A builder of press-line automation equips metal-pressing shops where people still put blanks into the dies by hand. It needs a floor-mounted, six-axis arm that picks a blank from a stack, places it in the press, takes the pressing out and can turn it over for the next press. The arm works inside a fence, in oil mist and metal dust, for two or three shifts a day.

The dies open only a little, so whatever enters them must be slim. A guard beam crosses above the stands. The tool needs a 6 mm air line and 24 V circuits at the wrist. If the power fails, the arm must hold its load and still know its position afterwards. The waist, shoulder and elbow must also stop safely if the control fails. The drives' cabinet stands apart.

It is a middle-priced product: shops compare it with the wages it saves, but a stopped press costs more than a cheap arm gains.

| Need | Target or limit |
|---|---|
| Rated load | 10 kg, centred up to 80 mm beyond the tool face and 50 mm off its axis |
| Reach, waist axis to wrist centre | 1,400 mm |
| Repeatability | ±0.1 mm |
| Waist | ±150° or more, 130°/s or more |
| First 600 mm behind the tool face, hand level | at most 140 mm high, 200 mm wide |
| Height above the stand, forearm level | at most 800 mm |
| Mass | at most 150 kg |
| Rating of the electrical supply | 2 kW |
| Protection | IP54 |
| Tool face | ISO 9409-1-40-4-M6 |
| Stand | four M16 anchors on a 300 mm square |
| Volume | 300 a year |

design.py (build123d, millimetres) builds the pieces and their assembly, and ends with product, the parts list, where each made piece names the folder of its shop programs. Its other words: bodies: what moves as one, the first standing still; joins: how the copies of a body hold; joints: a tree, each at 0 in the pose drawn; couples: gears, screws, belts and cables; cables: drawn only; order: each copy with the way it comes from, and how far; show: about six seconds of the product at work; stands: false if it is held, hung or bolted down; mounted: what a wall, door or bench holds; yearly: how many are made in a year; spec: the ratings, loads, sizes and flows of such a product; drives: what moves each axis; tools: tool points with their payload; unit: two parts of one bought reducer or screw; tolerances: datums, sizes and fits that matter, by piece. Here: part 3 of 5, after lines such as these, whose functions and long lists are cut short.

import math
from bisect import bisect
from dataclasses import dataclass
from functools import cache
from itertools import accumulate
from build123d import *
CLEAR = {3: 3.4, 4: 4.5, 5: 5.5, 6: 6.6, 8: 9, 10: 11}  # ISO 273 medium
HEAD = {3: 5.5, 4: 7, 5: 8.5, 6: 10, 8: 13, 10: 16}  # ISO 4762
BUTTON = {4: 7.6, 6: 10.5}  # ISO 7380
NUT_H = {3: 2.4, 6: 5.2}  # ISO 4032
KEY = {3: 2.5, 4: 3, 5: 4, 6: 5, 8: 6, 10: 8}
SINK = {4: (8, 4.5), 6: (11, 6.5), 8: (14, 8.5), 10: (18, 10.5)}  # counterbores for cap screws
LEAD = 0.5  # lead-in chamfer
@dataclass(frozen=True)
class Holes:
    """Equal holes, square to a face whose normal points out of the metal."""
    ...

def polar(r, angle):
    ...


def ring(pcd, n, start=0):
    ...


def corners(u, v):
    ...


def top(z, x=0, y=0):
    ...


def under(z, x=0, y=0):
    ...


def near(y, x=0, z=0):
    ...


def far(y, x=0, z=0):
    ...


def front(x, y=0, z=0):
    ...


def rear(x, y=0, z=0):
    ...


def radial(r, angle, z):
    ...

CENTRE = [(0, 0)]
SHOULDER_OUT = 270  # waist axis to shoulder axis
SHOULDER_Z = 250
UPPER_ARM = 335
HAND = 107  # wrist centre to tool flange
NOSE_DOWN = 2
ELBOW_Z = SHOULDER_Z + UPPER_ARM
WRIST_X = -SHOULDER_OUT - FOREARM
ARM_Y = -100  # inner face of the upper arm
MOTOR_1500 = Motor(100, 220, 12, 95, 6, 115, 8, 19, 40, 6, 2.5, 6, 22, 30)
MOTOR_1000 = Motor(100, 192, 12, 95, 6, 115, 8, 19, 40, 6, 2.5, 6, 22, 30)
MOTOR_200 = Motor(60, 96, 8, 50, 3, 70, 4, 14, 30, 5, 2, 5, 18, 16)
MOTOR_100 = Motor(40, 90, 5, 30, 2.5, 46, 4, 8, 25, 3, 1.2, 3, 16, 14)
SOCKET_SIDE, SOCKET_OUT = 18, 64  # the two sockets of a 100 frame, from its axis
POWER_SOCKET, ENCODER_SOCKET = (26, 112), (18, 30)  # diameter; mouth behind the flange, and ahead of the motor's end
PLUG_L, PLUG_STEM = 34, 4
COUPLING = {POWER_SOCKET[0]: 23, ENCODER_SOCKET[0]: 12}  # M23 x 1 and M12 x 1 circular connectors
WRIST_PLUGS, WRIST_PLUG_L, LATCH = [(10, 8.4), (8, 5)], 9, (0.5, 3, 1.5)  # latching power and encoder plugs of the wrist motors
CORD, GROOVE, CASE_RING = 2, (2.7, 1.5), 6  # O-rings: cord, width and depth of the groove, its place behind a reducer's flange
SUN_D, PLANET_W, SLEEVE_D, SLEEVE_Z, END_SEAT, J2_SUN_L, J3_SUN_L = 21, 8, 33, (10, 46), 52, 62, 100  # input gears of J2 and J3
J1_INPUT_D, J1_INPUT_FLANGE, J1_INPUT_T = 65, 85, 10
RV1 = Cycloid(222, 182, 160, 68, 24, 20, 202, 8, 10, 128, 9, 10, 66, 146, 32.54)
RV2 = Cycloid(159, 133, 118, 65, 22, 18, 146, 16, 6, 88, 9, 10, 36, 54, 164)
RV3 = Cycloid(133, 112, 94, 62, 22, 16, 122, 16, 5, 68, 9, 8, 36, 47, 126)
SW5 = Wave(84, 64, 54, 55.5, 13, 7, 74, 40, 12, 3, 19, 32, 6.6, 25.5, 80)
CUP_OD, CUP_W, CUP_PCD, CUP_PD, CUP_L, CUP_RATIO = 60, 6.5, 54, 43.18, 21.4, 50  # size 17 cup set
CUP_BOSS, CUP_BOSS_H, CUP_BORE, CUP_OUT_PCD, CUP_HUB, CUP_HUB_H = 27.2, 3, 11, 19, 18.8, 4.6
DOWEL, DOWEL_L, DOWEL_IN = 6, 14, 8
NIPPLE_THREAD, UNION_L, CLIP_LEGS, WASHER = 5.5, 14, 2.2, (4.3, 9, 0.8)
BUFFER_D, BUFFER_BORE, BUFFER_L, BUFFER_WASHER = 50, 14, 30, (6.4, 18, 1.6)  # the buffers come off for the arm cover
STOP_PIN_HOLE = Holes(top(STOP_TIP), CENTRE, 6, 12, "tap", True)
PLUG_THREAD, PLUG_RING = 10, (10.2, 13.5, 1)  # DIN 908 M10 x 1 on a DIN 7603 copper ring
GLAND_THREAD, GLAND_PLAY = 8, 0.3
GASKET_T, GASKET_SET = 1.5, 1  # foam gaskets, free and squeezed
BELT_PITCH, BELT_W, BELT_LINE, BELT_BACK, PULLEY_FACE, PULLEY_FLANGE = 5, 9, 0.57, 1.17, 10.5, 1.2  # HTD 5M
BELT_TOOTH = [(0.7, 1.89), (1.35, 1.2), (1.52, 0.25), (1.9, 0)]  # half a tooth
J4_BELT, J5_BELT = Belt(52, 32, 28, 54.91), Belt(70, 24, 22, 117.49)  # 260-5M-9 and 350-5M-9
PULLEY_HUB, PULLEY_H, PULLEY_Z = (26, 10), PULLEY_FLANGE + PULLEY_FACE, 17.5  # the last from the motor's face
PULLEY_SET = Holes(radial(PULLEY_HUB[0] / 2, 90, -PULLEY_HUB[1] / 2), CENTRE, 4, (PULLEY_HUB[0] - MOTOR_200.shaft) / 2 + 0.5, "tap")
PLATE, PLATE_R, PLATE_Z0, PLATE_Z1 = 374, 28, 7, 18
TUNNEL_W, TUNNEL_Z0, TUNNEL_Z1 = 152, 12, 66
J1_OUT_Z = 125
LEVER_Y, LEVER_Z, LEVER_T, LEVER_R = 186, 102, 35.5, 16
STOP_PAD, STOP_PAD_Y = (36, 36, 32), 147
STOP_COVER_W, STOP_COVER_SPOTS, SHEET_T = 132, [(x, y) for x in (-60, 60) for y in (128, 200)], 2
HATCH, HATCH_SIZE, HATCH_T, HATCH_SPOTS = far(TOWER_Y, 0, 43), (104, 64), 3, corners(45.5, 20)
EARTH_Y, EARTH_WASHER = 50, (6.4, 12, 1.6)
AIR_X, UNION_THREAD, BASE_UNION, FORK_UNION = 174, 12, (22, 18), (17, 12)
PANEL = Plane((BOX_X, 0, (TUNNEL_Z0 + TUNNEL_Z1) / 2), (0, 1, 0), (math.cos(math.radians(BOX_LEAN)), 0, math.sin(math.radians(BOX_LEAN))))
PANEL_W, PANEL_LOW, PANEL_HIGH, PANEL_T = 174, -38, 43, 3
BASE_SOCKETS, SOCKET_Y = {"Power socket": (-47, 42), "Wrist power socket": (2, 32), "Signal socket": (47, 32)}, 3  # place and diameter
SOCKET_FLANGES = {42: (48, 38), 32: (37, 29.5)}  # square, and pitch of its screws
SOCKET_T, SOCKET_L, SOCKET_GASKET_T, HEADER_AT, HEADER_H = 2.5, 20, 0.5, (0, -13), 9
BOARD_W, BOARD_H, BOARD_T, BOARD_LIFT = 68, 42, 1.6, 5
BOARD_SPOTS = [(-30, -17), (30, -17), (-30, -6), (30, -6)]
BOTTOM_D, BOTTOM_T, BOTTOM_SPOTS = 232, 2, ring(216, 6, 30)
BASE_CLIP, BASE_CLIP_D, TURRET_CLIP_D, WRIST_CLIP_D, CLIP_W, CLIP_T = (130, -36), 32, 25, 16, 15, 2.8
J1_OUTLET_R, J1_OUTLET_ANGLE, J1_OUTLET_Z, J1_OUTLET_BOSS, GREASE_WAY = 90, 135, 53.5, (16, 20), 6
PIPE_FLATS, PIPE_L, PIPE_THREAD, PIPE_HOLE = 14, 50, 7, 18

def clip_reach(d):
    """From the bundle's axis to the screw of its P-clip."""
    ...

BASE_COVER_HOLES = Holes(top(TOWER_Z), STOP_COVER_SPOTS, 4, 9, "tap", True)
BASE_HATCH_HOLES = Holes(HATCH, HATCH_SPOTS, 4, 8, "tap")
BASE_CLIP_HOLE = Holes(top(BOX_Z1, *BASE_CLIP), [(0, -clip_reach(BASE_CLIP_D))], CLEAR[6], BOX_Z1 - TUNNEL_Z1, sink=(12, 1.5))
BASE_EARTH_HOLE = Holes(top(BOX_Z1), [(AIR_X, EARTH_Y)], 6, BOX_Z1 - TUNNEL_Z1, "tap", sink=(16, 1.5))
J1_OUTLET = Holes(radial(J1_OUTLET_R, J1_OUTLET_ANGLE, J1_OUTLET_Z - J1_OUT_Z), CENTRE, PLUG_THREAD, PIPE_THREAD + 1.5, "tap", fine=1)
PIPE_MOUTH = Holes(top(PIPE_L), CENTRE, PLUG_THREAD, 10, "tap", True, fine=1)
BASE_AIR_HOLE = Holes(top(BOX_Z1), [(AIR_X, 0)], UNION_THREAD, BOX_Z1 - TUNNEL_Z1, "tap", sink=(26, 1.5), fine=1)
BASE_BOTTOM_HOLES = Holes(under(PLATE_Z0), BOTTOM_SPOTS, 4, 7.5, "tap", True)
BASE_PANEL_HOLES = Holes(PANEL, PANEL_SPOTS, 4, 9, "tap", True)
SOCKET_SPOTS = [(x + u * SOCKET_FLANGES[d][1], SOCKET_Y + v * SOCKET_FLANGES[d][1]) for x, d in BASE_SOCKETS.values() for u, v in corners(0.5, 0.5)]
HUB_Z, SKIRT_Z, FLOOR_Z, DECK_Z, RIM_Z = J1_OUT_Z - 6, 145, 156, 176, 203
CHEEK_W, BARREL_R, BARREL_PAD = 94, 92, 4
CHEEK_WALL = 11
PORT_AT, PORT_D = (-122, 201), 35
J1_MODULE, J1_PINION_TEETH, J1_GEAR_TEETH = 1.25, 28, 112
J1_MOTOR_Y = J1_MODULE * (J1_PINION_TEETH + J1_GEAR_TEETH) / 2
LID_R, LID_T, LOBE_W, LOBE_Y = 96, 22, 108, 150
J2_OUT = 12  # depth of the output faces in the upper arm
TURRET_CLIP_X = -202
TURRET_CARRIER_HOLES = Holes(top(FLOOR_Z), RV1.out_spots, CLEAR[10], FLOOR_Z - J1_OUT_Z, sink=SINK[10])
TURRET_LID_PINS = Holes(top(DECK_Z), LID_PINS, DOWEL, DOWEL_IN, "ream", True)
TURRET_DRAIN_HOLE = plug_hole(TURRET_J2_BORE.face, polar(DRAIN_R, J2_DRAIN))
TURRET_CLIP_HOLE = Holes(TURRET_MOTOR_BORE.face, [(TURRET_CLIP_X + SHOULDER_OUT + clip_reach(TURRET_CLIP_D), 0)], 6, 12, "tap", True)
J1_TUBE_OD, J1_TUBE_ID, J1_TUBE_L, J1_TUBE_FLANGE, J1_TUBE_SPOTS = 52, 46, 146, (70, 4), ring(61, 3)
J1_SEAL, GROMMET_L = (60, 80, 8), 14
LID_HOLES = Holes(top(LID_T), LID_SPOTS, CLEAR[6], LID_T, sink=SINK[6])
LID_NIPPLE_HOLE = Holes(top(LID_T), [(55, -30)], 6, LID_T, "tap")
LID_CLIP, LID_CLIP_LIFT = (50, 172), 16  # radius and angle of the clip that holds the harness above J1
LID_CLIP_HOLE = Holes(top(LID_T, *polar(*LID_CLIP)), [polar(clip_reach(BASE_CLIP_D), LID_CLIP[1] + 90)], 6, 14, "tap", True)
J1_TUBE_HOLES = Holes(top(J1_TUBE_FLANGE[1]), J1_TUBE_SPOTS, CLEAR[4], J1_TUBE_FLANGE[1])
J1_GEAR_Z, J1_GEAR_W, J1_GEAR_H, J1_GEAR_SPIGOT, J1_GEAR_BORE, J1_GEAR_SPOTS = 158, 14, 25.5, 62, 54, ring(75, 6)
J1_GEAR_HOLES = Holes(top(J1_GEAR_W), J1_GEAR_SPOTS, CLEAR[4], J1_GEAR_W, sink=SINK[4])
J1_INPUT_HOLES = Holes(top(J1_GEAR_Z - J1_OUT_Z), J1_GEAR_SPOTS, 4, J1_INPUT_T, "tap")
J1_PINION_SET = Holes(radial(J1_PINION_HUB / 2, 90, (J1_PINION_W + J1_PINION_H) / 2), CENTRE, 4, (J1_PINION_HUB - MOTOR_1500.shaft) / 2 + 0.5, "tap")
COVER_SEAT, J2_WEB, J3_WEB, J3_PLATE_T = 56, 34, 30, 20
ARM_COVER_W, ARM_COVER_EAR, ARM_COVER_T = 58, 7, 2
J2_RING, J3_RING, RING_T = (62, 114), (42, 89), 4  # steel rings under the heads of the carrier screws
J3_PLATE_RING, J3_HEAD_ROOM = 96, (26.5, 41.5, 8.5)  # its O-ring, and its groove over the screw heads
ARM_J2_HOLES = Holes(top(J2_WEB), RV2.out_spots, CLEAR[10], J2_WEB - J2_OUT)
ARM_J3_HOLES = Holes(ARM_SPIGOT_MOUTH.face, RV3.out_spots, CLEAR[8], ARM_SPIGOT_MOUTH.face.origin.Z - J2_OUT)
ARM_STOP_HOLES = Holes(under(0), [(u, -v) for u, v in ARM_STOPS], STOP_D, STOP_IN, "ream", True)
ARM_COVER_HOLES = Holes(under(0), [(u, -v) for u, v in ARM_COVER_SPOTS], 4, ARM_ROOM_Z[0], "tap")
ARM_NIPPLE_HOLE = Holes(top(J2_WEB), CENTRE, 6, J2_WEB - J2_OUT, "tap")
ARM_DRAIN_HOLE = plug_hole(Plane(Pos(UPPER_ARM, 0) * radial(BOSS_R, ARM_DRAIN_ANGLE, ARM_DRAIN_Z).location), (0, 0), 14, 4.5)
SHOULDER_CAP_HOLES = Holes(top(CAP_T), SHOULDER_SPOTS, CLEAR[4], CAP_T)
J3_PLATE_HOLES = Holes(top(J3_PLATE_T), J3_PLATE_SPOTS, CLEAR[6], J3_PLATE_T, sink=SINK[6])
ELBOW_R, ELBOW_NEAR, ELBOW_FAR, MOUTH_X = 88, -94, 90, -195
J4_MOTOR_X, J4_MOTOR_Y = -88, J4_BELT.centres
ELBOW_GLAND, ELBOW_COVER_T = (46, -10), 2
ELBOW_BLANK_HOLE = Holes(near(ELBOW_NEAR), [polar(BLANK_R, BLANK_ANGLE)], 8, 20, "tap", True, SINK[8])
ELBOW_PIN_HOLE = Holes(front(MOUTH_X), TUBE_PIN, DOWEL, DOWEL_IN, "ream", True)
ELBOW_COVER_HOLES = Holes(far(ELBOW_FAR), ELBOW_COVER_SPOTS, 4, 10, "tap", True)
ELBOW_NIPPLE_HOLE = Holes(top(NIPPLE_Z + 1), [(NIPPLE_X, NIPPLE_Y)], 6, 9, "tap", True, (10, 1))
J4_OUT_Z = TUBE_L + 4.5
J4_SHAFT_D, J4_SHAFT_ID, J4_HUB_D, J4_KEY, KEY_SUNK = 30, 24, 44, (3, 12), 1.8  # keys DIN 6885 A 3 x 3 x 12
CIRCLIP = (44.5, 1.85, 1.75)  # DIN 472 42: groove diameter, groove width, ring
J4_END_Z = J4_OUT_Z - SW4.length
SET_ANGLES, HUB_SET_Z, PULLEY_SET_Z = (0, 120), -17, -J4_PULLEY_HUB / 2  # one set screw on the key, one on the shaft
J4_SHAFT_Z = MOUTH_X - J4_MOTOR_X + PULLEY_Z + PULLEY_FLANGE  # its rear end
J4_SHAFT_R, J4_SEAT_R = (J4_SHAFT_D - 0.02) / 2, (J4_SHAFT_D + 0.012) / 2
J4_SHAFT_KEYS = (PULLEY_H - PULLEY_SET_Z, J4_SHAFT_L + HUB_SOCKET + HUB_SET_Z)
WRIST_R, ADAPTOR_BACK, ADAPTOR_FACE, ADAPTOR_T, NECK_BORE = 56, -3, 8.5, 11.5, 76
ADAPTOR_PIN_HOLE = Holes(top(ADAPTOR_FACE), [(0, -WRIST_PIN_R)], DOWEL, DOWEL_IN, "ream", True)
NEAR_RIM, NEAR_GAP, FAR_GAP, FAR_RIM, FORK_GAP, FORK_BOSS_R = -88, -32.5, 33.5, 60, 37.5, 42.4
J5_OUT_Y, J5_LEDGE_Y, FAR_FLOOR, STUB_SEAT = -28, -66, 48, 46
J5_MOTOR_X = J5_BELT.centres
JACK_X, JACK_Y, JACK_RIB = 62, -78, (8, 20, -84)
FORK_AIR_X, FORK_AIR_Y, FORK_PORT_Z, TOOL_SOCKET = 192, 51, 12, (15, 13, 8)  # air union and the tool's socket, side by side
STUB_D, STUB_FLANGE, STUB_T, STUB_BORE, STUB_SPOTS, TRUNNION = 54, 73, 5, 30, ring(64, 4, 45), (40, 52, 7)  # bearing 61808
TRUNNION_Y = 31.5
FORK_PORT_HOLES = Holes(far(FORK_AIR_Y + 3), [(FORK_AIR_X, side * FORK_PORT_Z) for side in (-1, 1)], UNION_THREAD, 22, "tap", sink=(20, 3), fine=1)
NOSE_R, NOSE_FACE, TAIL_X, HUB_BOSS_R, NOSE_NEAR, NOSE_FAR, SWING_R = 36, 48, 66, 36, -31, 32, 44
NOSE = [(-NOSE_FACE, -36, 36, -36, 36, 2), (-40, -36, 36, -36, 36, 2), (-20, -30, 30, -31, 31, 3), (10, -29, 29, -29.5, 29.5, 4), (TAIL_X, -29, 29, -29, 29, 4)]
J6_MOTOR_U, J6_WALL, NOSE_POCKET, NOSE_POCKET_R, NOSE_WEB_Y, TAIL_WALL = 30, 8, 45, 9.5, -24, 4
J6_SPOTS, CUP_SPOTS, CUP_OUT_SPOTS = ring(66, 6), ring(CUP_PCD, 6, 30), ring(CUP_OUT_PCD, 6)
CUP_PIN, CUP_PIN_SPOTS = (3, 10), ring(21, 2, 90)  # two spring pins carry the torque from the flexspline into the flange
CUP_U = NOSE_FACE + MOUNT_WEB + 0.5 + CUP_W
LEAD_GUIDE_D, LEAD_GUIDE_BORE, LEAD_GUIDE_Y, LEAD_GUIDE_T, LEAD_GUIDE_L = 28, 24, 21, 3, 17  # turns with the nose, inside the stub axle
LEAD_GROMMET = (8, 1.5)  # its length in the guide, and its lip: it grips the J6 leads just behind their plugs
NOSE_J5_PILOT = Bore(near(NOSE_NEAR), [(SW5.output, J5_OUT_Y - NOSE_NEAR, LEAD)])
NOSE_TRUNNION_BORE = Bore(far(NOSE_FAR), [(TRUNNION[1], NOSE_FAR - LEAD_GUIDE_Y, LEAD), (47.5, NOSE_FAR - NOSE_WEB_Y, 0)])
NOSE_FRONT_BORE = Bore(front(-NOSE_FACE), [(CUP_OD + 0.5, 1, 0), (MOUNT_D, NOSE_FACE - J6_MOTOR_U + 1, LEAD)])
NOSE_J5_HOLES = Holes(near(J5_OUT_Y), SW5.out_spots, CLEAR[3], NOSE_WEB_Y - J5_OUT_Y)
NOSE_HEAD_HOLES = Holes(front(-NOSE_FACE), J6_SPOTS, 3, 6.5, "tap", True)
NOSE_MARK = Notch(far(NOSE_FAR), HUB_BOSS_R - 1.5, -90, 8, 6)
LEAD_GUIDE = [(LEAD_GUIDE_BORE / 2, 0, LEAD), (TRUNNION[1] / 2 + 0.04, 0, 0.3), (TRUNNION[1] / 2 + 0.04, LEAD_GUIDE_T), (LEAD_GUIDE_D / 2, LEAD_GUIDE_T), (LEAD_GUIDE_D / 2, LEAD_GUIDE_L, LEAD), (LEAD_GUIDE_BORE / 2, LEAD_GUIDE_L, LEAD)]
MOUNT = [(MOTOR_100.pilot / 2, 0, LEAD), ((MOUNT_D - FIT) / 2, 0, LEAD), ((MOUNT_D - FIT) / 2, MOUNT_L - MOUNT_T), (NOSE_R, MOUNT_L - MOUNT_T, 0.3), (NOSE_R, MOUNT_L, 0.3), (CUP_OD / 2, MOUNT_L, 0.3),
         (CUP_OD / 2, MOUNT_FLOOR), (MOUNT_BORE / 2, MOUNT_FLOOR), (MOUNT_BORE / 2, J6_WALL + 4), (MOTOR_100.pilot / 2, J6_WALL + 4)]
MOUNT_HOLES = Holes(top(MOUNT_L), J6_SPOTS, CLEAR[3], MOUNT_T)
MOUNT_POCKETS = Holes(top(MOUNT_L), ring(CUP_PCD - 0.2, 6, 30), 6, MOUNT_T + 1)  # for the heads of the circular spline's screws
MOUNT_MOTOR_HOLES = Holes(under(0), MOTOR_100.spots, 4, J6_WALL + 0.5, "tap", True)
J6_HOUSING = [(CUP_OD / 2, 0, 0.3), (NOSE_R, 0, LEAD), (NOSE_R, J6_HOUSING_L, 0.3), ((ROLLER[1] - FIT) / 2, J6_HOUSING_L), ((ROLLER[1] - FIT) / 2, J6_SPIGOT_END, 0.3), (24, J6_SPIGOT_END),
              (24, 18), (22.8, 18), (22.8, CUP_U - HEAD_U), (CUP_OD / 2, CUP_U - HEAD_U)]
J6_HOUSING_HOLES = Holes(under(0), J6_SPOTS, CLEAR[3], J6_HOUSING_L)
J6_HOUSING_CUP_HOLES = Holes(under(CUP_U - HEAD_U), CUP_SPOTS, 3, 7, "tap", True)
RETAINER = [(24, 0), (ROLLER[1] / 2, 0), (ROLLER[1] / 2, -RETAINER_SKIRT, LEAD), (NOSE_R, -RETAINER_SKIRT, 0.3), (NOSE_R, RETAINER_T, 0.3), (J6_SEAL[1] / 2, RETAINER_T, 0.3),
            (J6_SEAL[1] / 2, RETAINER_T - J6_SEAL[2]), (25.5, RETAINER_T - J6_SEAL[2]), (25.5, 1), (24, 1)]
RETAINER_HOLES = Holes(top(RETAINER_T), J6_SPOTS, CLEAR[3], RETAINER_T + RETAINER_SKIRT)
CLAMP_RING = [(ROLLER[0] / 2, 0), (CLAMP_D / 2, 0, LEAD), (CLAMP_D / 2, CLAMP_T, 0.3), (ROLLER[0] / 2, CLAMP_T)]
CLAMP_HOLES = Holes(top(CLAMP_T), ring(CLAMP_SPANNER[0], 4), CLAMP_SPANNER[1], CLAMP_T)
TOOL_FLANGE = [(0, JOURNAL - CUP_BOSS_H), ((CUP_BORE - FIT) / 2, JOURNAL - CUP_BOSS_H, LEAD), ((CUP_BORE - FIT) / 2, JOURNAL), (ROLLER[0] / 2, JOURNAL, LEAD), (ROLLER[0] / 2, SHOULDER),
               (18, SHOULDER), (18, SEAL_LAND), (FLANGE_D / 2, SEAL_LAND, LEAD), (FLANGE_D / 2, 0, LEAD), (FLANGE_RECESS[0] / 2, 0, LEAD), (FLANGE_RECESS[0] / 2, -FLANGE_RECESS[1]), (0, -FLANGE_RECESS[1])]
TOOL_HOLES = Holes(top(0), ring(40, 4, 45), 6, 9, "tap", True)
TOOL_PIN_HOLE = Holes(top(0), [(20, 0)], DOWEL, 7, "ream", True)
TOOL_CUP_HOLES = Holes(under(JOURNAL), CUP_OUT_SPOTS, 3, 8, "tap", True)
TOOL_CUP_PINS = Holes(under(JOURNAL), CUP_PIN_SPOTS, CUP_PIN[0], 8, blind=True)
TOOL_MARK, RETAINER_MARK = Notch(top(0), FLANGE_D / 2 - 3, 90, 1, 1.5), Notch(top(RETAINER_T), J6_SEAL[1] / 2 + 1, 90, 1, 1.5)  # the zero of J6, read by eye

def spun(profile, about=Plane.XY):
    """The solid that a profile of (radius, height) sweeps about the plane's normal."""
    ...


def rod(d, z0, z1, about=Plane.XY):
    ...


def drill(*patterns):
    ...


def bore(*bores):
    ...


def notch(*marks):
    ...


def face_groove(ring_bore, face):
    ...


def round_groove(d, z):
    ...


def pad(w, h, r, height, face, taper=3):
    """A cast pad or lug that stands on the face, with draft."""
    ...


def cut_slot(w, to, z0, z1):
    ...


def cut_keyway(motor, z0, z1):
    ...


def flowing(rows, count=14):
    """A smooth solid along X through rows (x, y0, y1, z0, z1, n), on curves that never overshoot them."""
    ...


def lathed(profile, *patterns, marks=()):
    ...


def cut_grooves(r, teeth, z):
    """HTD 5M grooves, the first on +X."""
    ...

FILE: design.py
@cache
def nose_skin():
    with BuildPart() as nose:
        add(flowing(NOSE, 29))
        add(rod(2 * HUB_BOSS_R, NOSE_NEAR, NOSE_FAR, far(0)))
    return nose.part


def nose_room():
    return pad(NOSE_POCKET, NOSE_POCKET, NOSE_POCKET_R, J6_MOTOR_U + TAIL_X - TAIL_WALL, rear(-J6_MOTOR_U), 0)


def make_wrist_nose():
    with BuildPart() as nose:
        add(nose_skin())
        add([rod(2 * SWING_R, 0, 10, near(NOSE_NEAR)), rod(2 * SWING_R, 0, 10, far(NOSE_FAR))], mode=Mode.SUBTRACT)
        add(nose_room(), mode=Mode.SUBTRACT)
        bore(NOSE_J5_PILOT, NOSE_TRUNNION_BORE, NOSE_FRONT_BORE)
        drill(NOSE_J5_HOLES, NOSE_HEAD_HOLES)
        notch(NOSE_MARK)
    return nose.part


def make_lead_guide():
    return lathed(LEAD_GUIDE)


def make_j6_motor_mount():
    with BuildPart() as mount:
        add(spun(MOUNT))
        add([at * rod(MOUNT_POCKETS.d, -MOUNT_POCKETS.depth, 0) for at in MOUNT_POCKETS.seats()], mode=Mode.SUBTRACT)
        drill(MOUNT_HOLES, MOUNT_MOTOR_HOLES)
    return mount.part


def make_j6_housing():
    return lathed(J6_HOUSING, J6_HOUSING_HOLES, J6_HOUSING_CUP_HOLES)


def make_j6_retainer():
    return lathed(RETAINER, RETAINER_HOLES, marks=[RETAINER_MARK])


def make_j6_clamp_ring():
    return lathed(CLAMP_RING, CLAMP_HOLES)


def make_tool_flange():
    return lathed(TOOL_FLANGE, TOOL_HOLES, TOOL_PIN_HOLE, TOOL_CUP_HOLES, TOOL_CUP_PINS, marks=[TOOL_MARK])


# ---------------------------------------------------------------- bought: motors

def motor_case(motor, z0, z1):
    """A length of the motor's square case, its corners relieved for the screws."""
    spot, r = motor.spots[0][0], HEAD[motor.screw] / 2 + 0.5
    with BuildPart() as case:
        with BuildSketch(top(z0)):
            Rectangle(motor.frame, motor.frame)
            with Locations(*corners(spot + motor.frame / 2 - r, spot + motor.frame / 2 - r)):
                RectangleRounded(motor.frame, motor.frame, r, mode=Mode.SUBTRACT)
            Circle(motor.shaft / 2 + 0.05, mode=Mode.SUBTRACT)
        extrude(amount=z1 - z0)
    return case.part


def sockets(motor):
    """Mouth and size of the power socket and of the encoder socket."""
    if motor is MOTOR_100:
        return [(Plane((side * 5, motor.frame / 2, 2 - J6_MOTOR_U), (0, 0, 1), (0, 1, 0)), size) for side, size in zip((1, -1), WRIST_PLUGS)]
    if motor is MOTOR_200:
        return [(under(-motor.length, -16, side * 9), size) for side, size in zip((1, -1), WRIST_PLUGS)]
    return [(top(-POWER_SOCKET[1], -SOCKET_OUT, -SOCKET_SIDE), POWER_SOCKET[0]), (top(ENCODER_SOCKET[1] - motor.length, -SOCKET_OUT, SOCKET_SIDE), ENCODER_SOCKET[0])]


def coupling(mouth, d):
    return Holes(mouth, CENTRE, COUPLING[d], PLUG_STEM + 1.5, "tap", fine=1)


def plug_stem(size):
    """What a wrist plug has inside its socket, with the barb of its latch."""
    with BuildPart() as stem:
        Box(*size, PLUG_STEM, align=(Align.CENTER, Align.CENTER, Align.MAX))
        with BuildSketch(near(0, size[0] / 2, -PLUG_STEM)):
            Polygon((0, 0), (LATCH[0], LATCH[2]), (0, LATCH[2]), align=None)
        extrude(amount=LATCH[1] / 2, both=True)
    return stem.part


def add_socket(mouth, d):
    if d in WRIST_PLUGS:
        add(mouth * plug_stem(d), mode=Mode.SUBTRACT)
    else:
        add([rod(d, -d - 2, 0, mouth), mouth * Solid.make_box(SOCKET_OUT / 4, d - 2, d, Plane((0, 1 - d / 2, -d - 1)))])
        drill(coupling(mouth, d))


def rotor_core(motor):
    """Diameter and ends of the magnet stack."""
    return 0.52 * motor.frame, 0.14 * motor.frame - motor.stack, -motor.flange - 0.08 * motor.frame


def flange_holes(motor):
    return Holes(under(-motor.flange), motor.spots, CLEAR[motor.screw], motor.flange)


def shaft_hole(motor):
    return Holes(top(motor.shaft_l), CENTRE, motor.end_screw, 2.8 * motor.end_screw, "tap", True)


@cache
def make_motor_stator(motor):
    core, z0, z1 = rotor_core(motor)
    with BuildPart() as stator:
        with BuildSketch():
            RectangleRounded(motor.frame, motor.frame, motor.frame / 2 - motor.spots[0][0])
        extrude(amount=-motor.flange)
        add(spun([(0, 0), (motor.pilot / 2 - 0.01, 0), (motor.pilot / 2 - 0.01, motor.pilot_h, LEAD), (0, motor.pilot_h)]))
        Hole(motor.shaft / 2 + 0.05)
        drill(flange_holes(motor))
        add(motor_case(motor, -motor.stack, -motor.flange))
        add(rod(core + 1, z0 - 0.05, z1 + 0.05), mode=Mode.SUBTRACT)
        if motor.frame == MOTOR_1500.frame:
            round_groove(motor.pilot, motor.pilot_h / 2)
        for mouth, size in sockets(motor):
            if mouth.origin.Z > -motor.stack:
                add_socket(mouth, size)
    return stator.part


@cache
def make_motor_rotor(motor):
    with BuildPart() as rotor:
        add(spun([(0, 8 - motor.length), (motor.shaft / 2, 8 - motor.length), (motor.shaft / 2, motor.shaft_l, LEAD), (0, motor.shaft_l)]))
        add(rod(*rotor_core(motor)))
        with BuildSketch(rear(motor.shaft / 2 - 1, 0, motor.shaft_l * 0.7 - 1)):  # parallel key
            SlotOverall(motor.shaft_l * 0.6, motor.key - 0.02)
        extrude(amount=motor.key_h + 1)
        drill(shaft_hole(motor))
    return rotor.part


@cache
def make_motor_brake(motor):
    return motor_case(motor, motor.encoder - motor.length, -motor.stack)


@cache
def make_motor_encoder(motor):
    with BuildPart() as encoder:
        add(motor_case(motor, -motor.length, motor.encoder - motor.length))
        add(rod(motor.shaft + 1, -motor.length, 7 - motor.length))
        for mouth, size in sockets(motor):
            if mouth.origin.Z < -motor.stack:
                add_socket(mouth, size)
    return encoder.part


@cache
def make_plug(d):
    with BuildPart() as plug:
        add(spun([(0, 0), (d / 2, 0, LEAD), (d / 2, 0.65 * PLUG_L, 1), (0.35 * d, 0.7 * PLUG_L), (0.3 * d, PLUG_L), (0, PLUG_L)]))
        add(rod(COUPLING[d], -PLUG_STEM, 0))
    return plug.part


@cache
def make_wrist_plug(size):
    with BuildPart() as plug:
        Box(*size, WRIST_PLUG_L, align=(Align.CENTER, Align.CENTER, Align.MIN))
        add(plug_stem(size))
    return plug.part


# ---------------------------------------------------------------- bought: reducers

def case_holes(unit):
    return Holes(top(-unit.flange_top), unit.case_spots, CLEAR[unit.case_screw], unit.flange)


def carrier_holes(unit):
    return Holes(top(0), unit.out_spots, unit.out_screw, 2.2 * unit.out_screw, "tap", True)


@cache
def make_cycloid_case(unit):
    r, body, z0, z1 = unit.carrier / 2 + 0.05, unit.body / 2 - 0.01, PLANET_W - unit.length, -8
    with BuildPart() as case:
        add(spun([(r, z1), (body, z1, 1), (body, -unit.flange_top), (unit.od / 2, -unit.flange_top, 1), (unit.od / 2, -unit.seat, 1), (body, -unit.seat), (body, z0, 1), (r, z0),
                  (r, z0 + 11.95), (r + 4, z0 + 11.95), (r + 4, z1 - 11.95), (r, z1 - 11.95)]))
        if unit is not RV2:  # cover of the planet gears: at J1 it holds the grease and seals on the input shaft, at J3 it is open
            hole = J1_INPUT_D / 2 + 0.05 if unit is RV1 else SUN_D / 2 + 1
            add(spun([(r, z0), (r + 2, z0), (r + 2, -unit.length - 2.5, 1), (hole, -unit.length - 2.5), (hole, -unit.length - 0.5), (r, -unit.length - 0.5)]))
        if unit is RV1:  # grease outlet
            add(rod(J1_OUTLET_BOSS[0], -J1_OUTLET_BOSS[1], 0, J1_OUTLET.face))
            add(rod(2 * r, -unit.length - 0.5, z0), mode=Mode.SUBTRACT)
            drill(J1_OUTLET, Holes(J1_OUTLET.face, CENTRE, GREASE_WAY, J1_OUTLET_BOSS[1] - 3), Holes(top(-unit.length), [polar(r - 4, J1_OUTLET_ANGLE)], GREASE_WAY - 1, 4))
        if unit is RV3:
            drill(Holes(under(-unit.length - 2.5), ring(unit.carrier / 2 + 10, 6), 20, 2))
        if unit is not RV1:
            round_groove(unit.body, -unit.seat - CASE_RING)
        drill(case_holes(unit))
    return case.part


@cache
def make_cycloid_carrier(unit):
    r, z0, sun = unit.carrier / 2 - 0.01, PLANET_W - unit.length, J1_INPUT_D if unit is RV1 else SUN_D
    planet = (unit.carrier - sun) / 4 - 0.5
    with BuildPart() as carrier:
        add(spun([(unit.bore / 2, 0), (r, 0, LEAD), (r, -20), (r + 4, -20), (r + 4, z0 + 12), (r, z0 + 12), (r, z0), (unit.bore / 2, z0)]))
        with BuildSketch(top(z0)):  # planet gears on the three crankshafts
            with PolarLocations(sun / 2 + planet + 0.1, 3):
                Circle(planet)
        extrude(amount=-PLANET_W)
        face_groove(unit.o_ring, top(0))
        drill(carrier_holes(unit), Holes(top(0), unit.pin_spot, DOWEL, DOWEL_IN, "ream", True))
    return carrier.part


def make_j1_input_shaft():
    r, face = J1_GEAR_BORE / 2, J1_GEAR_Z - J1_OUT_Z
    with BuildPart() as shaft:
        add(spun([(r, -RV1.length - 3), (J1_INPUT_D / 2, -RV1.length - 3), (J1_INPUT_D / 2, face - J1_INPUT_T), (J1_INPUT_FLANGE / 2, face - J1_INPUT_T), (J1_INPUT_FLANGE / 2, face, LEAD),
                  (J1_GEAR_SPIGOT / 2 - 0.01, face), (J1_GEAR_SPIGOT / 2 - 0.01, face + 4.5, LEAD), (r, face + 4.5)]))
        drill(J1_INPUT_HOLES)
    return shaft.part


def make_input_gear(length):
    motor = MOTOR_1500
    with BuildPart() as gear:
        add(spun([(motor.shaft / 2, SLEEVE_Z[0], LEAD), (SLEEVE_D / 2, SLEEVE_Z[0]), (SLEEVE_D / 2, SLEEVE_Z[1], 2), (SUN_D / 2, SLEEVE_Z[1]), (SUN_D / 2, length, 1), (SINK[6][0] / 2, length),
                  (SINK[6][0] / 2, END_SEAT), (CLEAR[6] / 2, END_SEAT), (CLEAR[6] / 2, motor.shaft_l), (motor.shaft / 2, motor.shaft_l)]))
        cut_keyway(motor, SLEEVE_Z[0], motor.shaft_l)
    return gear.part


def wave_out_holes(unit):
    return Holes(top(0), unit.out_spots, unit.out_screw, 1.5 * unit.out_screw, "tap", True)


def wave_end_holes(unit):
    return Holes(under(-unit.length), unit.end_spots, 3, unit.end_h, "tap")


def make_wave_case(unit):
    body, z0, shaft, out = unit.body / 2 - 0.01, unit.end_h - unit.length + 0.5, unit.bore / 2 + 3.05, unit.output / 2 + 0.05
    with BuildPart() as case:
        add(spun([(out, -4), (body, -4, LEAD), (body, -unit.flange_top), (unit.od / 2, -unit.flange_top, LEAD), (unit.od / 2, -unit.seat, LEAD), (body, -unit.seat), (body, z0, 1), (shaft, z0),
                  (shaft, z0 + 6), (out - 3, z0 + 6), (out - 3, -14.05), (out + 2, -14.05), (out + 2, -7.95), (out, -7.95)]))
        drill(case_holes(unit))
    return case.part


def make_wave_output(unit):
    z0, shaft, out = unit.end_h - unit.length + 7, unit.bore / 2 + 3.05, unit.output / 2 - 0.01
    with BuildPart() as output:  # inner ring of the crossed roller bearing, with the flexspline behind it
        add(spun([(shaft, 0), (out, 0, LEAD), (out, -8), (out + 2, -8), (out + 2, -14), (out - 3, -14), (out - 3, z0), (out - 4, z0), (out - 4, -14), (shaft, -14)]))
        drill(wave_out_holes(unit))
    return output.part


def make_wave_input(unit):
    z0, shaft, cam = unit.end_h - unit.length, unit.bore / 2 + 3, unit.output / 2 - 4.1
    with BuildPart() as generator:
        add(spun([(unit.bore / 2, -1), (shaft, -1), (shaft, z0 + 15), (cam, z0 + 15), (cam, z0 + 7.5), (shaft, z0 + 7.5), (shaft, z0), (unit.end / 2 - 0.01, z0), (unit.end / 2 - 0.01, -unit.length, LEAD), (unit.bore / 2, -unit.length, LEAD)]))
        drill(wave_end_holes(unit))
    return generator.part


def make_circular_spline():
    return lathed([(CUP_PD / 2 + 0.05, -CUP_W), (CUP_OD / 2 - 0.01, -CUP_W, 0.3), (CUP_OD / 2 - 0.01, 0, 0.3), (CUP_PD / 2 + 0.05, 0)], Holes(top(0), CUP_SPOTS, CLEAR[3], CUP_W))


def make_flexspline():
    r = CUP_PD / 2
    return lathed([(r - 0.5, -CUP_W), (r, -CUP_W), (r, CUP_L - 1, -1), (CUP_BOSS / 2, CUP_L - 1), (CUP_BOSS / 2, CUP_L), (CUP_BORE / 2, CUP_L), (CUP_BORE / 2, CUP_L - CUP_BOSS_H), (CUP_BOSS / 2, CUP_L - CUP_BOSS_H),
                   (CUP_BOSS / 2, CUP_L - 1.5), (r - 0.5, CUP_L - 1.5, -0.5)], Holes(top(CUP_L), CUP_OUT_SPOTS, CLEAR[3], CUP_BOSS_H), Holes(top(CUP_L), CUP_PIN_SPOTS, CUP_PIN[0], CUP_BOSS_H))


def make_wave_generator():
    r, end = CUP_PD / 2 - 0.55, J6_MOTOR_U + MOTOR_100.shaft_l - CUP_U
    with BuildPart() as generator:
        add(spun([(MOTOR_100.shaft / 2, -CUP_W - CUP_HUB_H, 0.3), (CUP_HUB / 2, -CUP_W - CUP_HUB_H), (CUP_HUB / 2, -CUP_W), (r, -CUP_W), (r, 0, LEAD), (CLEAR[3] / 2, 0), (CLEAR[3] / 2, end), (MOTOR_100.shaft / 2, end)]))
        cut_keyway(MOTOR_100, -CUP_W - CUP_HUB_H, end)
    return generator.part


# ---------------------------------------------------------------- bought: belt drive

def belt_point(belt, s, h):
    """The point s along the belt, clockwise from the top of the large pulley, and h outside its pitch line."""
    lean, radii = belt.lean, belt.radii
    for length, x, r, start in ((belt.run, 0, None, 1), (radii[1] * (math.pi - 2 * lean), belt.centres, radii[1], math.pi / 2 - lean), (belt.run, belt.centres, None, -1), (math.inf, 0, radii[0], lean - math.pi / 2)):
        if s < length and r:
            return x + (r + h) * math.cos(start - s / r), (r + h) * math.sin(start - s / r)
        if s < length:
            out = radii[start < 0] + h
            return x + out * math.sin(lean) + start * s * math.cos(lean), start * out * math.cos(lean) - s * math.sin(lean)
        s -= length


def make_belt(belt):
    half = [(u, -BELT_LINE - depth) for u, depth in BELT_TOOTH]
    inside = [belt_point(belt, (k + 0.5) * BELT_PITCH + u, h) for k in range(belt.teeth) for u, h in [(-u, h) for u, h in half[::-1]] + half]
    a, b = belt_point(belt, 0, BELT_BACK), belt_point(belt, belt.run, BELT_BACK)
    with BuildPart() as loop:
        with BuildLine() as back:
            Line(a, b)
            ThreePointArc(b, (belt.centres + belt.radii[1] + BELT_BACK, 0), (b[0], -b[1]))
            Line((b[0], -b[1]), (a[0], -a[1]))
            ThreePointArc((a[0], -a[1]), (-belt.radii[0] - BELT_BACK, 0), a)
        extrude(Face(back.wire(), [Wire.make_polygon(inside)]), amount=BELT_W, dir=(0, 0, 1))
    return loop.part


def make_motor_pulley(belt):
    r, bore_r = belt.radii[1] - BELT_LINE, MOTOR_200.shaft / 2
    with BuildPart() as pulley:
        add(spun([(bore_r, -PULLEY_HUB[1], LEAD), (PULLEY_HUB[0] / 2, -PULLEY_HUB[1]), (PULLEY_HUB[0] / 2, 0), (r + 2.5, 0), (r + 2.5, PULLEY_FLANGE), (r, PULLEY_FLANGE), (r, PULLEY_H), (r + 2.5, PULLEY_H),
                  (r + 2.5, PULLEY_H + PULLEY_FLANGE), (bore_r, PULLEY_H + PULLEY_FLANGE)]))
        cut_grooves(r, belt.small, PULLEY_FLANGE)
        cut_keyway(MOTOR_200, -PULLEY_HUB[1], PULLEY_H + PULLEY_FLANGE)
        drill(PULLEY_SET)
    return pulley.part


# ---------------------------------------------------------------- bought: bearings, seals and fittings

@cache
def make_sleeve(bore_d, outer, length):
    return lathed([(bore_d / 2, 0), (outer / 2, 0), (outer / 2, length), (bore_d / 2, length)])


def make_bearing_ring(size, outer):
    (d, od, w), play = size, 0.03 * outer
    seat, race, crest = (od if outer else d) / 2, (d + od) / 4 + (0.8 if outer else -0.8), (d + od) / 4 + 1.6 + play
    return lathed([(seat, 0, 0.3), (race, 0), (race, 0.3 * w - play), (crest, 0.3 * w - play), (crest, 0.7 * w + play), (race, 0.7 * w + play), (race, w), (seat, w, 0.3)])


def make_circlip():
    r = CIRCLIP[0] / 2
    with BuildPart() as clip:
        with BuildSketch():
            Circle(r)
            with Locations((0, -0.9)):
                Circle(r - 3.5, mode=Mode.SUBTRACT)
            Rectangle(6.5, 2 * r, align=(Align.CENTER, Align.MAX), mode=Mode.SUBTRACT)
        extrude(amount=CIRCLIP[2])
    return clip.part


def make_lip_seal(size):
    """Air side on z = 0."""
    r, h, w = size[0] / 2, (size[1] - size[0]) / 2, size[2]
    return lathed([(r + h, 0, 0.3), (r + h, w, 0.3), (r + 0.72 * h, w), (r + 0.72 * h, 0.28 * w), (r + 0.3 * w, 0.28 * w), (r + 0.36 * w, 0.95 * w), (r + 0.23 * w, 0.95 * w), (r, 0.74 * w), (r, 0.7 * w), (r + 0.2 * w, 0.28 * w), (r + 0.22 * w, 0)])


@cache
def make_o_ring(ring_bore):
    with BuildPart() as o_ring:
        Torus((ring_bore + CORD) / 2, CORD / 2)
    return o_ring.part


def make_port_plug():
    r, wall = PORT_D / 2, CHEEK_WALL - 1
    return lathed([(0, 4), (r + 2, 4, -2), (r + 2, 0), (r, 0), (r, -wall), (r + 0.8, -wall), (r - 1, -wall - 4), (r - 3, -wall - 4), (r - 3, 0), (0, 0)])


@cache
def make_stop_pad():
    with BuildPart() as block:
        Box(*STOP_PAD)
    return block.part


def pierce(lay, face):
    """A hole for each line of a bundle."""
    for line, spot in lay.items():
        add(face.location * Pos(*spot) * rod(LINES[line], -50, 50), mode=Mode.SUBTRACT)


def make_harness_grommet():
    with BuildPart() as grommet:
        add(spun([(0, -GROMMET_L), (J1_TUBE_ID / 2 + 0.3, -GROMMET_L, 1), (J1_TUBE_ID / 2 + 0.3, 0), (0, 0)]))
        pierce(WAIST_LAY, top(0))
    return grommet.part


def make_lead_grommet():
    r, (length, lip) = LEAD_GUIDE_BORE / 2 + 0.3, LEAD_GROMMET
    with BuildPart() as grommet:
        add(spun([(0, -length), (r, -length, 1), (r, 0), (LEAD_GUIDE_D / 2 - 0.5, 0), (LEAD_GUIDE_D / 2 - 0.5, lip), (0, lip)]))
        pierce(NOSE_LAY, top(0))
    return grommet.part


def make_p_clip(d):
    r = d / 2 + CLIP_T
    with BuildPart() as clip:
        with BuildSketch(near(0)):
            with Locations((0, r)):
                Circle(r)
            Rectangle(clip_reach(d) + CLIP_W / 2, CLIP_LEGS, align=Align.MIN)
            with Locations((0, r)):
                Circle(d / 2, mode=Mode.SUBTRACT)
        extrude(amount=CLIP_W / 2, both=True)
        drill(Holes(top(CLIP_LEGS), [(clip_reach(d), 0)], CLEAR[6], CLIP_LEGS))
    return clip.part


def hexagon(flats, z0, z1, mode=Mode.ADD):
    extrude(top(z0) * Face(Wire.make_polygon(ring(flats / math.cos(math.pi / 6), 6))), amount=z1 - z0, dir=(0, 0, 1), mode=mode)


def make_gland(size, lay, face):
    r, dome = size.d / 2, 0.48 * size.flats
    with BuildPart() as gland:
        add(spun([(0, -GLAND_THREAD), (r, -GLAND_THREAD, 0.7), (r, 0), (dome, 0), (dome, size.height, -0.15 * size.d), (0, size.height)]))
        hexagon(size.flats, 0, 0.24 * size.height)
        hexagon(size.flats, 0.28 * size.height, 0.64 * size.height)
        pierce(lay, face)
    return gland.part


@cache
def make_gland_nut(size):
    with BuildPart() as nut:
        hexagon(size.nut, -ARM_COVER_T - size.nut_t, -ARM_COVER_T)
        Hole(size.d / 2)
    return nut.part


RING_TERMINAL_HOLE = 6.4  # hole in the ring
RING_TERMINAL_B = 12  # ring's outer diameter
RING_TERMINAL_T = 0.8  # ring thickness
RING_TERMINAL_F = 11  # from the stud's axis to the sleeve
RING_TERMINAL_H = 10.5  # sleeve length
RING_TERMINAL_BARREL = 4.0  # barrel's outer diameter; its bore is BARREL - 2 T
RING_TERMINAL_BARRELL = 4.8  # barrel length
RING_TERMINAL_SLEEVE = 4.9  # sleeve diameter before crimping


def make_ring_terminal_terminal():
    with BuildPart() as terminal:
        with BuildSketch():
            Circle(RING_TERMINAL_B / 2)
            with Locations((RING_TERMINAL_F / 2 - 0.1, 0)):
                Rectangle(RING_TERMINAL_F - 0.2, 0.85 * RING_TERMINAL_BARREL)  # the neck, which runs into the barrel
            Circle(RING_TERMINAL_HOLE / 2, mode=Mode.SUBTRACT)
        extrude(amount=RING_TERMINAL_T)
        with BuildSketch(Plane.YZ.offset(RING_TERMINAL_F - 0.8)):
            with Locations((0, RING_TERMINAL_BARREL / 2)):
                Circle(RING_TERMINAL_BARREL / 2)
                Circle(RING_TERMINAL_BARREL / 2 - RING_TERMINAL_T, mode=Mode.SUBTRACT)
        extrude(amount=RING_TERMINAL_BARRELL)
    return terminal.part


def make_ring_terminal_sleeve():
    with BuildPart() as sleeve:
        with BuildSketch(Plane.YZ.offset(RING_TERMINAL_F)):
            with Locations((0, RING_TERMINAL_BARREL / 2)):
                Circle(RING_TERMINAL_SLEEVE / 2)
                Circle(RING_TERMINAL_BARREL / 2 + 0.03, mode=Mode.SUBTRACT)
        extrude(amount=RING_TERMINAL_H)
        fillet(sleeve.edges().filter_by(GeomType.CIRCLE).group_by(Axis.X)[-1].sort_by(SortBy.RADIUS)[-1], 0.2)
    return sleeve.part


@cache
def make_grease_nipple():
    with BuildPart() as nipple:
        add(spun([(0, -NIPPLE_THREAD), (3, -NIPPLE_THREAD, 0.6), (3, 3), (2.45, 4.4), (2.45, 5.8), (3.25, 6.8), (3.25, 7.9), (1.6, 10.5), (0, 10.5)]))
        hexagon(7, 0, 3)
    return nipple.part


def make_drain_plug():
    with BuildPart() as plug:
        add(spun([(0, -8), (5, -8, 0.6), (5, 0), (7, 0), (7, 3, LEAD), (0, 3)]))
        hexagon(5, -2, 3, Mode.SUBTRACT)
    return plug.part


def make_grease_pipe():
    with BuildPart() as pipe:
        add(spun([(0, -PIPE_THREAD), (PLUG_THREAD / 2, -PIPE_THREAD, 0.6), (PLUG_THREAD / 2, 0), (0, 0)]))
        hexagon(PIPE_FLATS, 0, PIPE_L)
        Hole(GREASE_WAY / 2)
        drill(PIPE_MOUTH)
    return pipe.part


def make_air_union(flats, height):
    with BuildPart() as union:
        add(spun([(0, -UNION_L), (UNION_THREAD / 2, -UNION_L, 0.6), (UNION_THREAD / 2, 0), (flats / 2 - 0.5, 0), (flats / 2 - 0.5, height, 1), (0, height)]))
        hexagon(flats, 0, 0.6 * height)
        Hole(2)
    return union.part


def make_tool_socket():
    flats, height, mouth = TOOL_SOCKET
    with BuildPart() as socket:
        add(spun([(0, -UNION_L), (UNION_THREAD / 2, -UNION_L, 0.6), (UNION_THREAD / 2, height, LEAD), (mouth / 2, height), (mouth / 2, height / 2), (0, height / 2)]))
        hexagon(flats, 0, 0.3 * height)
    return socket.part

def socket_flange(d):
    flange, pitch = SOCKET_FLANGES[d]
    with BuildSketch(mode=Mode.PRIVATE) as outline:
        RectangleRounded(flange, flange, 4)
        with Locations(*corners(pitch / 2, pitch / 2)):
            Circle(CLEAR[3] / 2, mode=Mode.SUBTRACT)
    return outline.sketch


def make_socket_gasket(name):
    d = BASE_SOCKETS[name][1]
    with BuildPart() as sheet:
        extrude(socket_flange(d), amount=SOCKET_GASKET_T)
        Hole(d / 2)
    return sheet.part


def make_base_socket(name):
    d = BASE_SOCKETS[name][1]
    with BuildPart() as socket:
        extrude(socket_flange(d), amount=-SOCKET_T)
        Hole(d / 2 - 2)
        add(spun([(0, -SOCKET_L), (d / 2 - 1, -SOCKET_L, 1), (d / 2 - 1, 0), (d / 2, 0), (d / 2, PANEL_T + 2, LEAD), (d / 2 - 2, PANEL_T + 2), (d / 2 - 2, -8), (0, -8)]))
        with Locations((0, d / 2 - 2.5, -2)):  # key
            Box(2, 2, 12)
    return socket.part


# ---------------------------------------------------------------- bought: fasteners

@cache
def make_screw(standard, d, length):
    r, tip = d / 2, 0.12 * d
    shank = [(0, -length), (r, -length, tip), (r, 0)]
    with BuildPart() as screw:
        if standard == "ISO4762":
            add(spun(shank + [(HEAD[d] / 2, 0), (HEAD[d] / 2, d, 0.09 * d), (0, d)]))
            hexagon(KEY[d], 0.45 * d, d, Mode.SUBTRACT)
        elif standard == "ISO7380":
            add(spun(shank + [(BUTTON[d] / 2, 0), (BUTTON[d] / 2, 0.08 * d), (0.83 * d, 0.22 * d), (0.39 * d, 0.55 * d), (0, 0.55 * d)]))
            hexagon(0.62 * d, 0.2 * d, d, Mode.SUBTRACT)
        elif standard == "ISO4017":
            add(spun(shank + [(0, 0)]))
            hexagon(HEAD[d], 0, 2 * d / 3)
        else:
            add(spun(shank + [(0, 0)]))
            hexagon(d / 2, -0.4 * length, 0, Mode.SUBTRACT)
    return screw.part


def make_nut(d):
    with BuildPart() as nut:
        hexagon(HEAD[d], 0, NUT_H[d])
        Hole(d / 2)
    return nut.part


@cache
def make_diamond_pin():
    """Its head is relieved along X, toward the pilot or the round dowel, so that it only clocks."""
    with BuildPart() as pin:
        add(spun([(0, 0), (DOWEL / 2 + 0.006, 0, LEAD), (DOWEL / 2 + 0.006, DOWEL_IN), (DOWEL / 2 - 0.008, DOWEL_IN), (DOWEL / 2 - 0.008, DOWEL_L, LEAD), (0, DOWEL_L)]))
        with BuildSketch(top(DOWEL_IN)):
            Circle(DOWEL)
            Polygon((0.4 * DOWEL, 0), (0, 0.7 * DOWEL), (-0.4 * DOWEL, 0), (0, -0.7 * DOWEL), mode=Mode.SUBTRACT)
        extrude(amount=DOWEL_L, mode=Mode.SUBTRACT)
    return pin.part


def make_dowel():
    return lathed([(0, 0), (DOWEL / 2 + 0.006, 0, LEAD), (DOWEL / 2 + 0.006, DOWEL_L, LEAD), (0, DOWEL_L)])


@cache
def make_spring_pin(bore_d, d, length):
    with BuildPart() as pin:
        add(spun([(bore_d / 2, 0), (d / 2 + 0.02, 0, 0.3), (d / 2 + 0.02, length, 0.3), (bore_d / 2, length)]))
        cut_slot(0.1 * d, d, 0, length)
    return pin.part


@cache
def make_key():
    with BuildPart() as key:
        with BuildSketch():
            SlotOverall(*J4_KEY[::-1])
        extrude(amount=J4_KEY[0])
    return key.part


# ---------------------------------------------------------------- places

def on(frame, face, turn=0):
    return frame * face.location * Rot(0, 0, turn)


WORLD = Location()
ARM = Plane((-SHOULDER_OUT, ARM_Y, SHOULDER_Z), (0, 0, 1), (0, -1, 0)).location
ELBOW = Pos(-SHOULDER_OUT, 0, ELBOW_Z)
FORE = on(ELBOW, front(MOUTH_X))
WRIST = Pos(WRIST_X, 0, ELBOW_Z)
NOSE_AT = WRIST * Rot(0, -NOSE_DOWN, 0)


def ahead(u):
    """On the J6 axis, u from the wrist centre."""
    return on(NOSE_AT, front(-u))


BOTTOM_AT = Pos(0, 0, PLATE_Z0 - GASKET_SET - BOTTOM_T)
BASE_CLIP_AT = on(WORLD, under(TUNNEL_Z1, *BASE_CLIP), 90)
PANEL_AT, HATCH_AT = (face.offset(GASKET_SET).location for face in (PANEL, HATCH))
BOARD_PLACE = on(HATCH_AT, under(-BOARD_LIFT))
SOCKETS_AT = {name: PANEL_AT * Pos(x, SOCKET_Y, -SOCKET_GASKET_T) for name, (x, _) in BASE_SOCKETS.items()}
PADS_AT = [Pos(side * (LEVER_R + STOP_PAD[0] / 2), STOP_PAD_Y, LEVER_Z + STOP_PAD[2] / 2) for side in (-1, 1)]
BASE_UNION_AT = BASE_AIR_HOLE.seats()[0]
EARTH_AT = on(WORLD, under(TUNNEL_Z1, AIR_X, EARTH_Y), 110)
LUG_AT = EARTH_AT * Pos(0, 0, EARTH_WASHER[2])
RV1_AT, LID_AT = Pos(0, 0, J1_OUT_Z), Pos(0, 0, DECK_Z)
LID_CLIP_AT = on(LID_AT, top(LID_T + LID_CLIP_LIFT, *polar(*LID_CLIP)), LID_CLIP[1] + 90)
J1_MOTOR_AT = on(LID_AT, under(LID_T, 0, J1_MOTOR_Y), 90)
J1_ROTOR_AT = J1_MOTOR_AT * Rot(0, 0, 180 / J1_PINION_TEETH)
J1_PINION_AT = on(J1_ROTOR_AT, under(MOTOR_1500.shaft_l))
RV2_AT, RV3_AT = ARM * Pos(0, 0, J2_OUT), ARM * Pos(UPPER_ARM, 0, J2_OUT)
J2_MOTOR_AT = ARM * Pos(0, 0, ARM_Y - BARREL_PAD)
TURRET_CLIP_AT = on(WORLD, far(BARREL_PAD, TURRET_CLIP_X, SHOULDER_Z))
CAP_AT, ARM_COVER_AT = ARM * Pos(0, 0, COVER_SEAT), ARM * Pos(0, 0, -GASKET_SET - ARM_COVER_T)
J3_PLATE_AT = ARM * Pos(UPPER_ARM, 0, J3_WEB)
J3_MOTOR_AT = on(J3_PLATE_AT, under(J3_PLATE_T))
ELBOW_COVER_AT = on(ELBOW, far(ELBOW_FAR + GASKET_SET))
BRACKET_AT = on(ELBOW, front(J4_MOTOR_X))
J4_DRIVE_AT = BRACKET_AT * Rot(0, 0, 90)
J4_MOTOR_AT, J4_BELT_AT = J4_DRIVE_AT * Pos(J4_MOTOR_Y, 0), J4_DRIVE_AT * Pos(0, 0, PULLEY_Z + PULLEY_FLANGE + (PULLEY_FACE - BELT_W) / 2)
J4_ROTOR_AT = J4_MOTOR_AT * Rot(0, 0, J4_BELT.turns[1])
J4_MOTOR_PULLEY_AT, SW4_AT = J4_ROTOR_AT * Pos(0, 0, PULLEY_Z), FORE * Pos(0, 0, J4_OUT_Z)
J4_SHAFT_AT, J4_HUB_AT = (on(FORE, top(z), 90 + J4_BELT.turns[0]) for z in (J4_SHAFT_Z, J4_END_Z))
J4_PULLEY_AT = on(J4_SHAFT_AT, under(PULLEY_H))
J4_KEYS_AT = [on(J4_SHAFT_AT, rear(J4_SHAFT_D / 2 - KEY_SUNK, 0, z)) for z in J4_SHAFT_KEYS]
J5_PLATE_AT = on(WRIST, near(J5_LEDGE_Y, J5_MOTOR_X))
J5_PULLEY_AT = on(WRIST, near(J5_OUT_Y - SW5.length), J5_BELT.turns[0])
J5_ROTOR_AT = J5_PLATE_AT * Rot(0, 0, J5_BELT.turns[1])
J5_MOTOR_PULLEY_AT = J5_ROTOR_AT * Pos(0, 0, PULLEY_Z)
J5_BELT_AT = on(WRIST, near(J5_OUT_Y - SW5.length - PULLEY_FLANGE - (PULLEY_FACE - BELT_W) / 2))
SW5_AT, STUB_AT, TRUNNION_AT = (on(WRIST, far(y)) for y in (J5_OUT_Y, STUB_SEAT, TRUNNION_Y - TRUNNION[2]))
JACK_AT = on(WRIST, rear(JACK_X, JACK_Y))
COVERS_AT = [on(WRIST, face) for face in (near(NEAR_RIM), far(FAR_RIM))]
FORK_UNION_AT, TOOL_SOCKET_AT = (WRIST * at for at in FORK_PORT_HOLES.seats())
BLOCK_AT = SW4_AT * Pos(0, 0, ADAPTOR_T)
J6_MOTOR_AT, CUP_AT, FLANGE_AT = ahead(J6_MOTOR_U), ahead(CUP_U), ahead(HAND)
MOTORS_AT = {"J1": (MOTOR_1500, J1_MOTOR_AT), "J2": (MOTOR_1500, J2_MOTOR_AT), "J3": (MOTOR_1000, J3_MOTOR_AT), "J4": (MOTOR_200, J4_MOTOR_AT), "J5": (MOTOR_200, J5_PLATE_AT), "J6": (MOTOR_100, J6_MOTOR_AT)}
PLUGS_AT = {axis: [on(frame, mouth) for mouth, _ in sockets(motor)] for axis, (motor, frame) in MOTORS_AT.items()}
PIPE_AT = RV1_AT * J1_OUTLET.seats()[0]
LEAD_GROMMET_AT = on(NOSE_AT, far(LEAD_GUIDE_Y + LEAD_GUIDE_L))
NIPPLES_AT = [frame * hole.seats()[0] for frame, hole in ((LID_AT, LID_NIPPLE_HOLE), (ARM, ARM_NIPPLE_HOLE), (ELBOW, ELBOW_NIPPLE_HOLE))]
DRAINS_AT = [frame * hole.seats()[0] for frame, hole in ((PIPE_AT, PIPE_MOUTH), (WORLD, TURRET_DRAIN_HOLE), (ARM, ARM_DRAIN_HOLE))]
STOPS_AT = [ARM * at for at in ARM_STOP_HOLES.seats()]
PINS_AT = [*(frame * Pos(*unit.pin_spot[0], -DOWEL_IN) for frame, unit in ((RV1_AT, RV1), (RV2_AT, RV2), (RV3_AT, RV3))), TURRET_LID_PINS.seats(-DOWEL_IN)[1],
           ELBOW * ELBOW_PIN_HOLE.seats(-DOWEL_IN)[0], SW4_AT * ADAPTOR_PIN_HOLE.seats(-DOWEL_IN)[0] * Rot(0, 0, 90)]
# Flange sealant closes the flange and the case screws of the J1 reducer, the gear lid, the J1 cable tube, the joints of the J6 head, the through screws of the carriers, the rim of the duct plug, and the thread and the hole of the grease pipe
PILOT_RING = MOTOR_1500.pilot - 2 * GROOVE[1]
O_RINGS = {
    **{f"{axis} motor O-ring": (PILOT_RING, MOTORS_AT[axis][1] * Pos(0, 0, MOTOR_1500.pilot_h / 2)) for axis in ("J1", "J2", "J3")},
    **{f"{axis} carrier O-ring": (unit.o_ring, frame * Pos(0, 0, -GROOVE[1] / 2)) for axis, frame, unit in (("J1", RV1_AT, RV1), ("J2", RV2_AT, RV2), ("J3", RV3_AT, RV3))},
    **{f"{axis} case O-ring": (unit.body - 2 * GROOVE[1], frame * Pos(0, 0, -unit.seat - CASE_RING)) for axis, frame, unit in (("J2", RV2_AT, RV2), ("J3", RV3_AT, RV3))},
    "J3 plate O-ring": (J3_PLATE_RING, J3_PLATE_AT * Pos(0, 0, -GROOVE[1] / 2))}


def screws(d, length, frame, holes, standard="ISO4762", lift=0):
    return standard, d, length, [frame * at for at in holes.seats(lift)]


def spots(face, places=CENTRE):
    return Holes(face, places, 0, 0)


def keyed_sets(frame, z):
    """A hub's two set screws, their tips on the key and on the shaft."""
    tips = J4_SHAFT_D / 2 + J4_KEY[0] - KEY_SUNK, J4_SHAFT_R
    return "ISO4026", 5, 6, [on(frame, radial(tip + 6, angle, z)) for tip, angle in zip(tips, SET_ANGLES)]


# The socket screws are class 12.9, and go in with medium thread lock and a torque wrench; those that bear on aluminium or are threaded into it get the torque of class 8.8
SCREWS = {
    "Bottom cover screw": screws(4, 8, WORLD, BASE_BOTTOM_HOLES, "ISO7380", GASKET_SET + BOTTOM_T),
    "Base clip screw": screws(6, 16, WORLD, BASE_CLIP_HOLE, "ISO7380"),
    "Stop cover screw": screws(4, 10, WORLD, BASE_COVER_HOLES, "ISO7380", SHEET_T),
    "Hatch screw": screws(4, 12, WORLD, BASE_HATCH_HOLES, "ISO7380", GASKET_SET + HATCH_T),
    "Connector plate screw": screws(4, 12, WORLD, BASE_PANEL_HOLES, "ISO7380", GASKET_SET + PANEL_T),
    "Socket screw": screws(3, 6, PANEL_AT, spots(under(-SOCKET_T - SOCKET_GASKET_T), [(u, -v) for u, v in SOCKET_SPOTS])),
    "Board screw": screws(3, 10, BOARD_PLACE, spots(top(BOARD_T), BOARD_SPOTS)),
    "Earth screw": screws(6, 16, WORLD, BASE_EARTH_HOLE, "ISO4017"),
    "J1 case screw": screws(10, 35, RV1_AT, case_holes(RV1)),
    "J1 carrier screw": screws(10, 40, WORLD, TURRET_CARRIER_HOLES),
    "J1 gear screw, thread lock": screws(4, 16, Pos(0, 0, J1_GEAR_Z), J1_GEAR_HOLES),
    "Gear lid screw": screws(6, 25, LID_AT, LID_HOLES),
    "Lid clip screw": screws(6, 30, LID_AT, LID_CLIP_HOLE, lift=LID_CLIP_LIFT + CLIP_LEGS),
    "J1 tube screw": screws(4, 12, LID_AT * Pos(0, 0, LID_T), J1_TUBE_HOLES),
    "J1 pinion set screw, thread lock": screws(4, 6, J1_PINION_AT, J1_PINION_SET, "ISO4026"),
    "J1 motor screw": screws(8, 25, J1_MOTOR_AT, flange_holes(MOTOR_1500)),
    "J2 case screw": screws(6, 30, RV2_AT, case_holes(RV2)),
    "J2 input gear screw, thread lock": screws(6, 25, J2_MOTOR_AT, spots(top(END_SEAT))),
    "J2 motor screw": screws(8, 25, J2_MOTOR_AT, flange_holes(MOTOR_1500)),
    "Turret clip screw": screws(6, 12, WORLD, TURRET_CLIP_HOLE, lift=CLIP_LEGS),
    "J2 carrier screw": screws(10, 45, ARM, ARM_J2_HOLES, lift=RING_T),
    "Shoulder cover screw": screws(4, 12, CAP_AT, SHOULDER_CAP_HOLES),
    "Arm cover screw": screws(4, 12, ARM, ARM_COVER_HOLES, "ISO7380", GASKET_SET + ARM_COVER_T),
    "Buffer screw": ("ISO7380", 6, 12, [at * STOP_PIN_HOLE.seats(BUFFER_WASHER[2])[0] for at in STOPS_AT]),
    "J3 case screw": screws(5, 30, RV3_AT, case_holes(RV3)),
    "J3 carrier screw": screws(8, 30, ARM, ARM_J3_HOLES, lift=RING_T),
    "J3 plate screw": screws(6, 25, J3_PLATE_AT, J3_PLATE_HOLES),
    "J3 input gear screw, thread lock": screws(6, 25, J3_MOTOR_AT, spots(top(END_SEAT))),
    "J3 motor screw": screws(8, 25, J3_MOTOR_AT, flange_holes(MOTOR_1000)),
    "Elbow cover screw": screws(4, 12, ELBOW, ELBOW_COVER_HOLES, "ISO7380", GASKET_SET + ELBOW_COVER_T),
    "Blanking screw": screws(8, 10, ELBOW, ELBOW_BLANK_HOLE),
